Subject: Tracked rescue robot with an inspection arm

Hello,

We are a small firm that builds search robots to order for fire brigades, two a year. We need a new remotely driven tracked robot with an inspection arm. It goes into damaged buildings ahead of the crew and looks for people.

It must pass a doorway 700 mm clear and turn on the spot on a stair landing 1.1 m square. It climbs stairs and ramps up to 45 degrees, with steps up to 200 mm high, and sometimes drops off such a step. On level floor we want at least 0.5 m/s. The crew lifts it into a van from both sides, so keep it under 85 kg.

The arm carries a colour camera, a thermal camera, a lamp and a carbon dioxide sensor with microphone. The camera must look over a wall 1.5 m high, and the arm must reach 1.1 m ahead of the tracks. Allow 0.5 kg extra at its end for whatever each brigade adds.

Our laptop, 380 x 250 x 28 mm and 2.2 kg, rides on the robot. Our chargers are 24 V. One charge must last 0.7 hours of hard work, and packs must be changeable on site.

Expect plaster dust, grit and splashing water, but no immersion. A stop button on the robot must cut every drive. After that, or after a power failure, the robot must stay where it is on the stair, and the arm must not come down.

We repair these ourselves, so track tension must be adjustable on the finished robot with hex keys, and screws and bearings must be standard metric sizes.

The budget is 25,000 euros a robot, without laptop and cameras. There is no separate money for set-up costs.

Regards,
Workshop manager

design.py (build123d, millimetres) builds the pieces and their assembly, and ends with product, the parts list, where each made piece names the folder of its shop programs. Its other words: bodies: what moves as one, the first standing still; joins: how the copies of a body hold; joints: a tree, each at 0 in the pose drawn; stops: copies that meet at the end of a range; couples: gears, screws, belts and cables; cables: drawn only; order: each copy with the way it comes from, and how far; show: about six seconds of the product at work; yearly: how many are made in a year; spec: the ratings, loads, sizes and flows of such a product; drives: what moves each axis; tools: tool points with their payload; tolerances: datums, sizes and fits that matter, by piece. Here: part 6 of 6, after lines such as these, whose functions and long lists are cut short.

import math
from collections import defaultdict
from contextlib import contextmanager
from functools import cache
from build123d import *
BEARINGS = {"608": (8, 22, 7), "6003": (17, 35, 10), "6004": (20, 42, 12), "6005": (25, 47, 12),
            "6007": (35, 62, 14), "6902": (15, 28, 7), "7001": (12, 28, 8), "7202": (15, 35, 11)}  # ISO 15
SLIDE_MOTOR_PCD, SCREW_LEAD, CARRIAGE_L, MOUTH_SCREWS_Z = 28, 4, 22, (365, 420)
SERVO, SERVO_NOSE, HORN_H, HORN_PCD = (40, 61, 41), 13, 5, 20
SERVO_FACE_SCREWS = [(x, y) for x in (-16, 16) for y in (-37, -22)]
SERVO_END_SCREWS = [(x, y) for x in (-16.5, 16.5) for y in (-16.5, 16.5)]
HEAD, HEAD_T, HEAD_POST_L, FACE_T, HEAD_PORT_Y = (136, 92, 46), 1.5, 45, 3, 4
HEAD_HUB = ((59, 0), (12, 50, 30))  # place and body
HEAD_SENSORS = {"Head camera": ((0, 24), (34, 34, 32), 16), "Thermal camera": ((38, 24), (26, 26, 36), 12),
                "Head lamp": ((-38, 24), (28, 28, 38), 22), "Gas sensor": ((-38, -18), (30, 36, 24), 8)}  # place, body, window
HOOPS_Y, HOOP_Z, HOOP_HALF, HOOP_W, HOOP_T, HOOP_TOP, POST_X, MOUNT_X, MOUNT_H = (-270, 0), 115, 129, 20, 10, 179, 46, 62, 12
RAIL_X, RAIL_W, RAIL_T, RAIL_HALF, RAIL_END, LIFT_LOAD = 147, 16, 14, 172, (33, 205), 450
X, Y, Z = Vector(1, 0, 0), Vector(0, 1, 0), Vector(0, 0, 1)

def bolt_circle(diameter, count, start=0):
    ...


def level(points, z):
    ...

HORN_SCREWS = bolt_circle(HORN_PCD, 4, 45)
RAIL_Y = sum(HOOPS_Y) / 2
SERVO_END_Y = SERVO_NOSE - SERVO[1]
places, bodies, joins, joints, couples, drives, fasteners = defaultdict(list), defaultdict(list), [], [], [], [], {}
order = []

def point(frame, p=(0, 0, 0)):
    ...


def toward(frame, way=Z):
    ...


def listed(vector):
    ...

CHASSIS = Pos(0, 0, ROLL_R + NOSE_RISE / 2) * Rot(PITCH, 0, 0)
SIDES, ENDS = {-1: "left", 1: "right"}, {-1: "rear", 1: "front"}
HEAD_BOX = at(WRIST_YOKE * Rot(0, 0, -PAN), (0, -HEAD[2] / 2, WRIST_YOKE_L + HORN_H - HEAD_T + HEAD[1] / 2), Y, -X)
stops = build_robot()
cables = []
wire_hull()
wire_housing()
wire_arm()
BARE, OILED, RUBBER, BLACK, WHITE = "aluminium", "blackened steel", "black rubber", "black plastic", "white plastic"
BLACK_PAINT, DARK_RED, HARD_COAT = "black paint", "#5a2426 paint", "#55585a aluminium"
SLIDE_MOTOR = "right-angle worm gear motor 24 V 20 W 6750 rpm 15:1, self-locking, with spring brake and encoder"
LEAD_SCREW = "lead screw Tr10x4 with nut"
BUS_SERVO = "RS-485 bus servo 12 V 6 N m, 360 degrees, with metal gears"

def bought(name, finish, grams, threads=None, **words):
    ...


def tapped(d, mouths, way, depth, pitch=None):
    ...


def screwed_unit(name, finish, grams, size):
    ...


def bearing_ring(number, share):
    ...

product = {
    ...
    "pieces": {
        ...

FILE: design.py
        "Yoke washer": bought("large washer 5.3x20x2", "stainless steel", 4.5),
        "Arm tie": bought("cable tie 4.8 x 200", BLACK, 1, material="PA6", flexible=True),
        "Small grommet": bought("grommet for a 10 mm hole", RUBBER, 0.4, material="rubber EPDM"),
        "Slide motor": bought(SLIDE_MOTOR, BLACK_PAINT, 370, tapped(3, level(bolt_circle(SLIDE_MOTOR_PCD, 4, 45), 0), Z, 8)),
        "Slide motor shaft": bought(SLIDE_MOTOR, "steel", 12),
        "Lead screw": bought(LEAD_SCREW, "stainless steel", 150),
        "Lead screw nut": bought(LEAD_SCREW, "bronze", 22),
        "Gear spacer": bought("bearing spacer 8x12x4", "steel", 2),
        "Circlip 8": bought("circlip DIN 471 8x0.8", OILED, 0.2, material="spring steel", flexible=True),
        "Servo": bought(BUS_SERVO, BLACK, 120, tapped(3, level(SERVO_FACE_SCREWS, 0), -Z, 8) + tapped(3, [(x, SERVO_END_Y, z - SERVO[2] / 2) for x, z in SERVO_END_SCREWS], Y, 7)),
        "Servo horn": bought(BUS_SERVO, BARE, 15, tapped(3, level(HORN_SCREWS, HORN_H), -Z, HORN_H - 0.2) + tapped(3, level(HORN_SCREWS, -SERVO[2] - HORN_H), Z, HORN_H - 0.2)),
        "Large grommet": bought("grommet for a 14 mm hole", RUBBER, 0.6, material="rubber EPDM"),
        "Head camera": screwed_unit("colour camera 12 V 2 W", BLACK, 60, HEAD_SENSORS["Head camera"][1]),
        "Thermal camera": screwed_unit("thermal camera 5 V 1 W", BLACK, 40, HEAD_SENSORS["Thermal camera"][1]),
        "Head lamp": screwed_unit("LED lamp 12 V 3 W", BLACK, 35, HEAD_SENSORS["Head lamp"][1]),
        "Gas sensor": screwed_unit("carbon dioxide sensor with microphone 5 V", BLACK, 25, HEAD_SENSORS["Gas sensor"][1]),
        "Gas membrane": bought("self-adhesive PTFE vent membrane 16x0.5, water-repellent", WHITE, 0.1),
        "Head hub": screwed_unit("camera and sensor server 12 V 2 W, Ethernet, with 5 V and lamp outputs", BLACK, 25, HEAD_HUB[1]),
        "Head post": bought("hexagon spacer M3x45", BARE, 3, tapped(3, [(0, 0, 0)], Z, 8) + tapped(3, [(0, 0, HEAD_POST_L)], -Z, 8)),
        "Wrist tie": bought("cable tie 4.8 x 200", BLACK, 1, material="PA6", flexible=True),

        **{f"Bearing {n} {which} ring": bearing_ring(n, share) for n in BEARINGS for which, share in (("inner", 0.3), ("outer", 0.7))},
        **{piece: {"bought": name, "finish": OILED} for piece, name in fasteners.items()},
    },
    "bodies": dict(bodies),
    "joins": joins,
    "joints": joints,
    "stops": stops,
    "couples": couples,
    "drives": drives,
    "tools": [{"on": "Head face-1", "at": listed(point(HEAD_BOX, (0, 0, HEAD_T + HEAD_POST_L + FACE_T))), "payload_kg": 0.5}],
    "tolerances": {"together": [["Side wall", "Worm housing"], ["Gear case", "Case cover"]]},
    "cables": cables,
    "order": order,
    "show": [
        {"move": {"left track": -240, "right track": -240, "front right flipper": -75, "front left flipper": 55, "rear left flipper": 50, "rear right flipper": 50}, "seconds": 1.5},
        {"move": {"yaw": -50, "shoulder": -35, "elbow": 25, "slide": 220, "tilt": 30, "pan": -166}, "seconds": 2},
        {"move": {"pan": -110, "tilt": 60, "left track": -420, "right track": -60}, "seconds": 1},
        {"move": {"yaw": 0, "shoulder": 0, "elbow": 0, "slide": 0, "tilt": 0, "pan": 0, "front right flipper": 0, "front left flipper": 0, "rear left flipper": 0, "rear right flipper": 0}, "seconds": 2},
    ],
    "spec": {"grams": 65000, "volts": 24, "run_hours": 0.7,
             "loads": [{"joint": d["joint"], "newton_metres": d["rated"]} for d in drives if d["joint"] in ("rear left flipper", "front left flipper", "shoulder", "elbow")]
             + [{"on": f"{name.title()} rail-1", "newtons": LIFT_LOAD, "way": listed(toward(CHASSIS)), "at": listed(point(CHASSIS, (side * RAIL_X, RAIL_Y, HOOP_TOP)))}
                for side, name in SIDES.items()]},
}
